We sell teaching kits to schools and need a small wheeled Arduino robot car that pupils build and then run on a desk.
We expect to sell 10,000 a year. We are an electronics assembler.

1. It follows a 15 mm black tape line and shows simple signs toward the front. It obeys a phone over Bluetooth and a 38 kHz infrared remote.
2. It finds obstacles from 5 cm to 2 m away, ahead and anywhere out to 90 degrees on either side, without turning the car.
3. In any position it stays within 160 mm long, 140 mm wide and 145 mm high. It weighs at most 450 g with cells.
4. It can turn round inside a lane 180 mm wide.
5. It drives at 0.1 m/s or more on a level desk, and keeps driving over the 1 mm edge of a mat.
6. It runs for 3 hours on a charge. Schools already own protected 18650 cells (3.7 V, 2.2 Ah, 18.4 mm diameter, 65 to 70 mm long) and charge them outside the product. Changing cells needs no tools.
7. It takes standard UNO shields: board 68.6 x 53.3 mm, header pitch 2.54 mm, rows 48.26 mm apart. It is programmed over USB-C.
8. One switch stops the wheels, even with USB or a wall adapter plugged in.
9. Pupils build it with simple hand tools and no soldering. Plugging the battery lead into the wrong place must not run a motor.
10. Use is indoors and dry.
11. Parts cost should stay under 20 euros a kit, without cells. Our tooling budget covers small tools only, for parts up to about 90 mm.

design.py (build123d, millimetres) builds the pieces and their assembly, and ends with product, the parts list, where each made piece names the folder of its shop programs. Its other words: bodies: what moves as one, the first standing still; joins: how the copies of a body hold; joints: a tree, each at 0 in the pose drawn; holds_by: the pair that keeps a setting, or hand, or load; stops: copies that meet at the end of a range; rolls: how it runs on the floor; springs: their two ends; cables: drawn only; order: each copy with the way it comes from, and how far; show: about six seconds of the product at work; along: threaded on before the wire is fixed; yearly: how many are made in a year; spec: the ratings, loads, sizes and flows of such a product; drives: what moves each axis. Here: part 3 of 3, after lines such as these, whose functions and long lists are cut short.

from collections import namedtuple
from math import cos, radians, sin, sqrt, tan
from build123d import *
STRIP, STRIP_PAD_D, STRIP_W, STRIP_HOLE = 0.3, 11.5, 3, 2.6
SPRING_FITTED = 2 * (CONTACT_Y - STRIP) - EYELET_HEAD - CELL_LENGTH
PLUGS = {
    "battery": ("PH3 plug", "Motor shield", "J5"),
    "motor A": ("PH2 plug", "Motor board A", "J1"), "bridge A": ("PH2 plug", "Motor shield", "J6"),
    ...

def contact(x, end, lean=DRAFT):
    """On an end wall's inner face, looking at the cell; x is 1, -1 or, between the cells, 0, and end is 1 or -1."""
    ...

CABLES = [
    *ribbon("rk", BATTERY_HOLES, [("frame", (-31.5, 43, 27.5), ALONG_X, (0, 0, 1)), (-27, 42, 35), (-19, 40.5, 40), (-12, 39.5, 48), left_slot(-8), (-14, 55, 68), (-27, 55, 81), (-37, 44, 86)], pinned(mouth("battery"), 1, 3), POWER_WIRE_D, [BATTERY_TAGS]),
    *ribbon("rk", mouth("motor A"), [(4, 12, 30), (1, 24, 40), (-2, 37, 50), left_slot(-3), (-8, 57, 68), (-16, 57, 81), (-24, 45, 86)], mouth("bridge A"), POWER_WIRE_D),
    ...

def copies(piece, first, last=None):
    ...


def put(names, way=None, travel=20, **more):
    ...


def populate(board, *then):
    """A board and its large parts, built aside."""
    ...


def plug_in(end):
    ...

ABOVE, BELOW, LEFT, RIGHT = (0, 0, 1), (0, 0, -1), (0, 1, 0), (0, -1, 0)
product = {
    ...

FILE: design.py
    "drives": [  # the wheels' torques and the servo's lasting torque are estimates
        *[{"joint": f"{side} wheel", "by": [f"Gearmotor gearbox-{k}", f"Gearmotor shaft-{k}"], "rated": 0.04, "peak": 0.2, "speed": 378, "brake": False} for k, side in ((1, "left"), (2, "right"))],
        {"joint": "pan", "by": ["Servo output-1", "Servo case-1"], "rated": 0.06, "peak": 0.18, "speed": 500, "brake": False},
    ],
    "springs": [{"copy": f"Cell spring-{k}", **{end: ["frame", list((contact(x, x) * Pos(0, 0, STRIP + z)).position)] for end, z in (("from", 0), ("to", SPRING_FITTED))}} for k, x in ((1, -1), (2, 1))],
    "rolls": {"along": [1, 0, 0], "wheels": [["left wheel", "Tyre-1"], ["right wheel", "Tyre-2"]]},
    # Rails
    #   7.4 V, 0.7 A running and 2 A with all three motors stalled: two protected cells in series, battery lead, shield J5 (the only three-way PH), a 1.5 A resettable fuse, a diode against reversed cells,
    #     power switch (the stop); to the L298P, the shield's regulator and, through a second diode, the controller's VIN. The drives have no other source
    #   VIN, 7 to 12 V, 0.45 A at most: that second diode, or the controller's jack; to the controller's converter only
    #   5 V for the drives, 0.2 A lasting and 0.75 A at stall: the shield's 1 A regulator; to the servo (0.15, 0.7), the bridge's logic and the battery lamps (0.05)
    #   5 V for the logic, 0.35 A with all dots lit and 0.53 A by the boards' ratings: the controller's 2 A step-down converter, or USB-C through a 0.5 A resettable fuse;
    #     to the processor and serial bridge (0.03), and by the header to display (0.2), line sensor (0.065), ultrasonic, infrared and radio (0.05)
    #   3.3 V, 20 mA: the radio board's regulator. The controller's own 3.3 V reaches only its header
    # Loads and inputs; every XH socket of the shield has ground on pin 1 and 5 V on pin 2, so that leads which change places keep their supply
    #   left motor, 0.6 A stall: bridge A (D2, D6), shield J6, 24 AWG pair       right motor: bridge B (D4, D5), shield J9, 24 AWG pair
    #   servo, 0.7 A stall: D10, shield J21, its own three wires                  ultrasonic: D12, D13, shield J18, four wires
    #   line sensor: D11, D7, D8, shield J17, five wires                          display: A4, A5, shield J19, four wires
    #   infrared: A1, shield J14, three wires                                     radio: D0, D1, shield J20
    "cables": CABLES,
    "order": [
        put("Lower deck-1"),
        *[step for k in (1, 2) for step in (
            # built upside down: the small balls drop into the seat's pockets, the large one lies on them, and the housing is pressed down to the bench
            {"group": f"caster {k}", "steps": [put(f"Caster seat-{k}"), put(copies("Small ball", 4 * k - 3, 4 * k), BELOW), put(f"Caster ball-{k}", BELOW), put(f"Caster housing-{k}", BELOW)]},
            put(f"@caster {k}", BELOW), put(copies("Tapping screw", 2 * k - 1, 2 * k), ABOVE))],
        populate("Line sensor board", plug_in("line sensor")),
        put("@Line sensor board", BELOW), put(copies("M3 screw", 25, 26), BELOW), put(copies("M3 nut", 1, 2), ABOVE),
        *[step for k, board, out in ((1, "A", LEFT), (2, "B", RIGHT)) for step in (
            populate(f"Motor board {board}", plug_in(f"motor {board}"), put([f"Gearmotor {part}-{k}" for part in ("can", "gearbox", "shaft")], out)),
            put(f"@Motor board {board}", ABOVE), put(f"Motor bracket-{k}", ABOVE), put(copies("M2 nut", 2 * k - 1, 2 * k), ABOVE), put(copies("M2 screw", 2 * k - 1, 2 * k), BELOW),
            {"group": f"wheel {k}", "steps": [put(f"Hub-{k}"), put(f"Tyre-{k}", out, 25)]}, put(f"@wheel {k}", out, 25))],
        # The contacts are clinched cold. The leads come soldered to their tags, go out through their holes as the tags go in, and then get their plug
        {"group": "link", "steps": [put("Link strip-1"), put("Cell spring-1", LEFT, 6), put("Short eyelet-1", LEFT, 6)]},
        {"group": "holder", "steps": [put("Cell holder-1"), put("@link", path=[[0, 0.7, 0], [0, 0, 20]]), put("Eyelet-2", LEFT, 6),
                                      put(copies("Solder tag", 1, 2), RIGHT, 2.5), put("Cell spring-2", RIGHT, 6), put(["Eyelet-1", "Long eyelet-1"], RIGHT, 8)]},
        put("@holder", ABOVE), put(copies("Countersunk screw", 1, 2), ABOVE, 30), put(copies("M3 nut", 5, 6), BELOW),
        put(copies("Long standoff", 1, 4), ABOVE), put(copies("M3 screw", 1, 4), BELOW),
        populate("Display board", plug_in("display")), put("@Display board", ABOVE, 45),
        populate("Ultrasonic board", plug_in("ultrasonic")),
        {"group": "head", "steps": [
            put(["Servo case-1", "Servo output-1"]), put("Right head side-1", RIGHT), put("Left head side-1", LEFT), put(copies("Long tapping screw", 1, 2), LEFT, 30),
            put("@Ultrasonic board", (1, 0, -0.2)), put(["Left sensor tie-1", "Right sensor tie-1"], in_place="tied"),
            put("Servo horn-1", BELOW),  # with the servo at the middle of its range
            {"group": "head base", "steps": [put("Head base-1"), put(copies("Short standoff", 1, 4), BELOW), put(copies("M3 screw", 17, 20), ABOVE)]},
            put("@head base", BELOW), put("Tapping screw-5", BELOW)]},
        populate("Controller"), populate("Infrared board", plug_in("infrared")),
        {"group": "upper deck", "steps": [
            put("Upper deck-1"), put(copies("Short standoff", 5, 8), ABOVE), put(copies("M3 screw", 13, 16), BELOW),
            put("@Infrared board", ABOVE), put(copies("M3 screw", 27, 28), ABOVE), put(copies("M3 nut", 3, 4), BELOW),
            put("@Controller", ABOVE), put(copies("M3 screw", 21, 24), ABOVE), put("@head", ABOVE), put(copies("M3 screw", 9, 12), BELOW)]},
        put("@upper deck", ABOVE), put(copies("M3 screw", 5, 8), ABOVE),  # the leads are threaded through its slots before it is lowered
        populate("Motor shield", put(copies("Red jumper", 1, 4), ABOVE), put(copies("Blue jumper", 1, 4), ABOVE)), put("@Motor shield", ABOVE),
        *[plug_in(end) for end, (_, board, _) in PLUGS.items() if board == "Motor shield"],
        populate("Radio board"), put("@Radio board", ABOVE),
        put([*copies("Cable tie", 1, 2), "Wide cable tie-1"], in_place="tied"),
        *[put(f"Cell-{k}", path=[[0, 0, 15], [-60, 0, 0]]) for k in (2, 1)],  # in from the rear, between the decks, as they are changed
    ],
    "show": [
        {"move": {"roll": 140}, "seconds": 1.5},
        {"move": {"pan": 90}, "seconds": 0.7},
        {"move": {"pan": -90}, "seconds": 1.2},
        {"move": {"pan": 0}, "seconds": 0.7},
        {"light": True, "seconds": 0.5},
        {"move": {"roll": 0}, "seconds": 1.5},
    ],
    "spec": {"size": [140, 120, 130], "grams": 369, "volts": 7.4, "watts": 5, "run_hours": 3},  # watts and hours are estimates
}
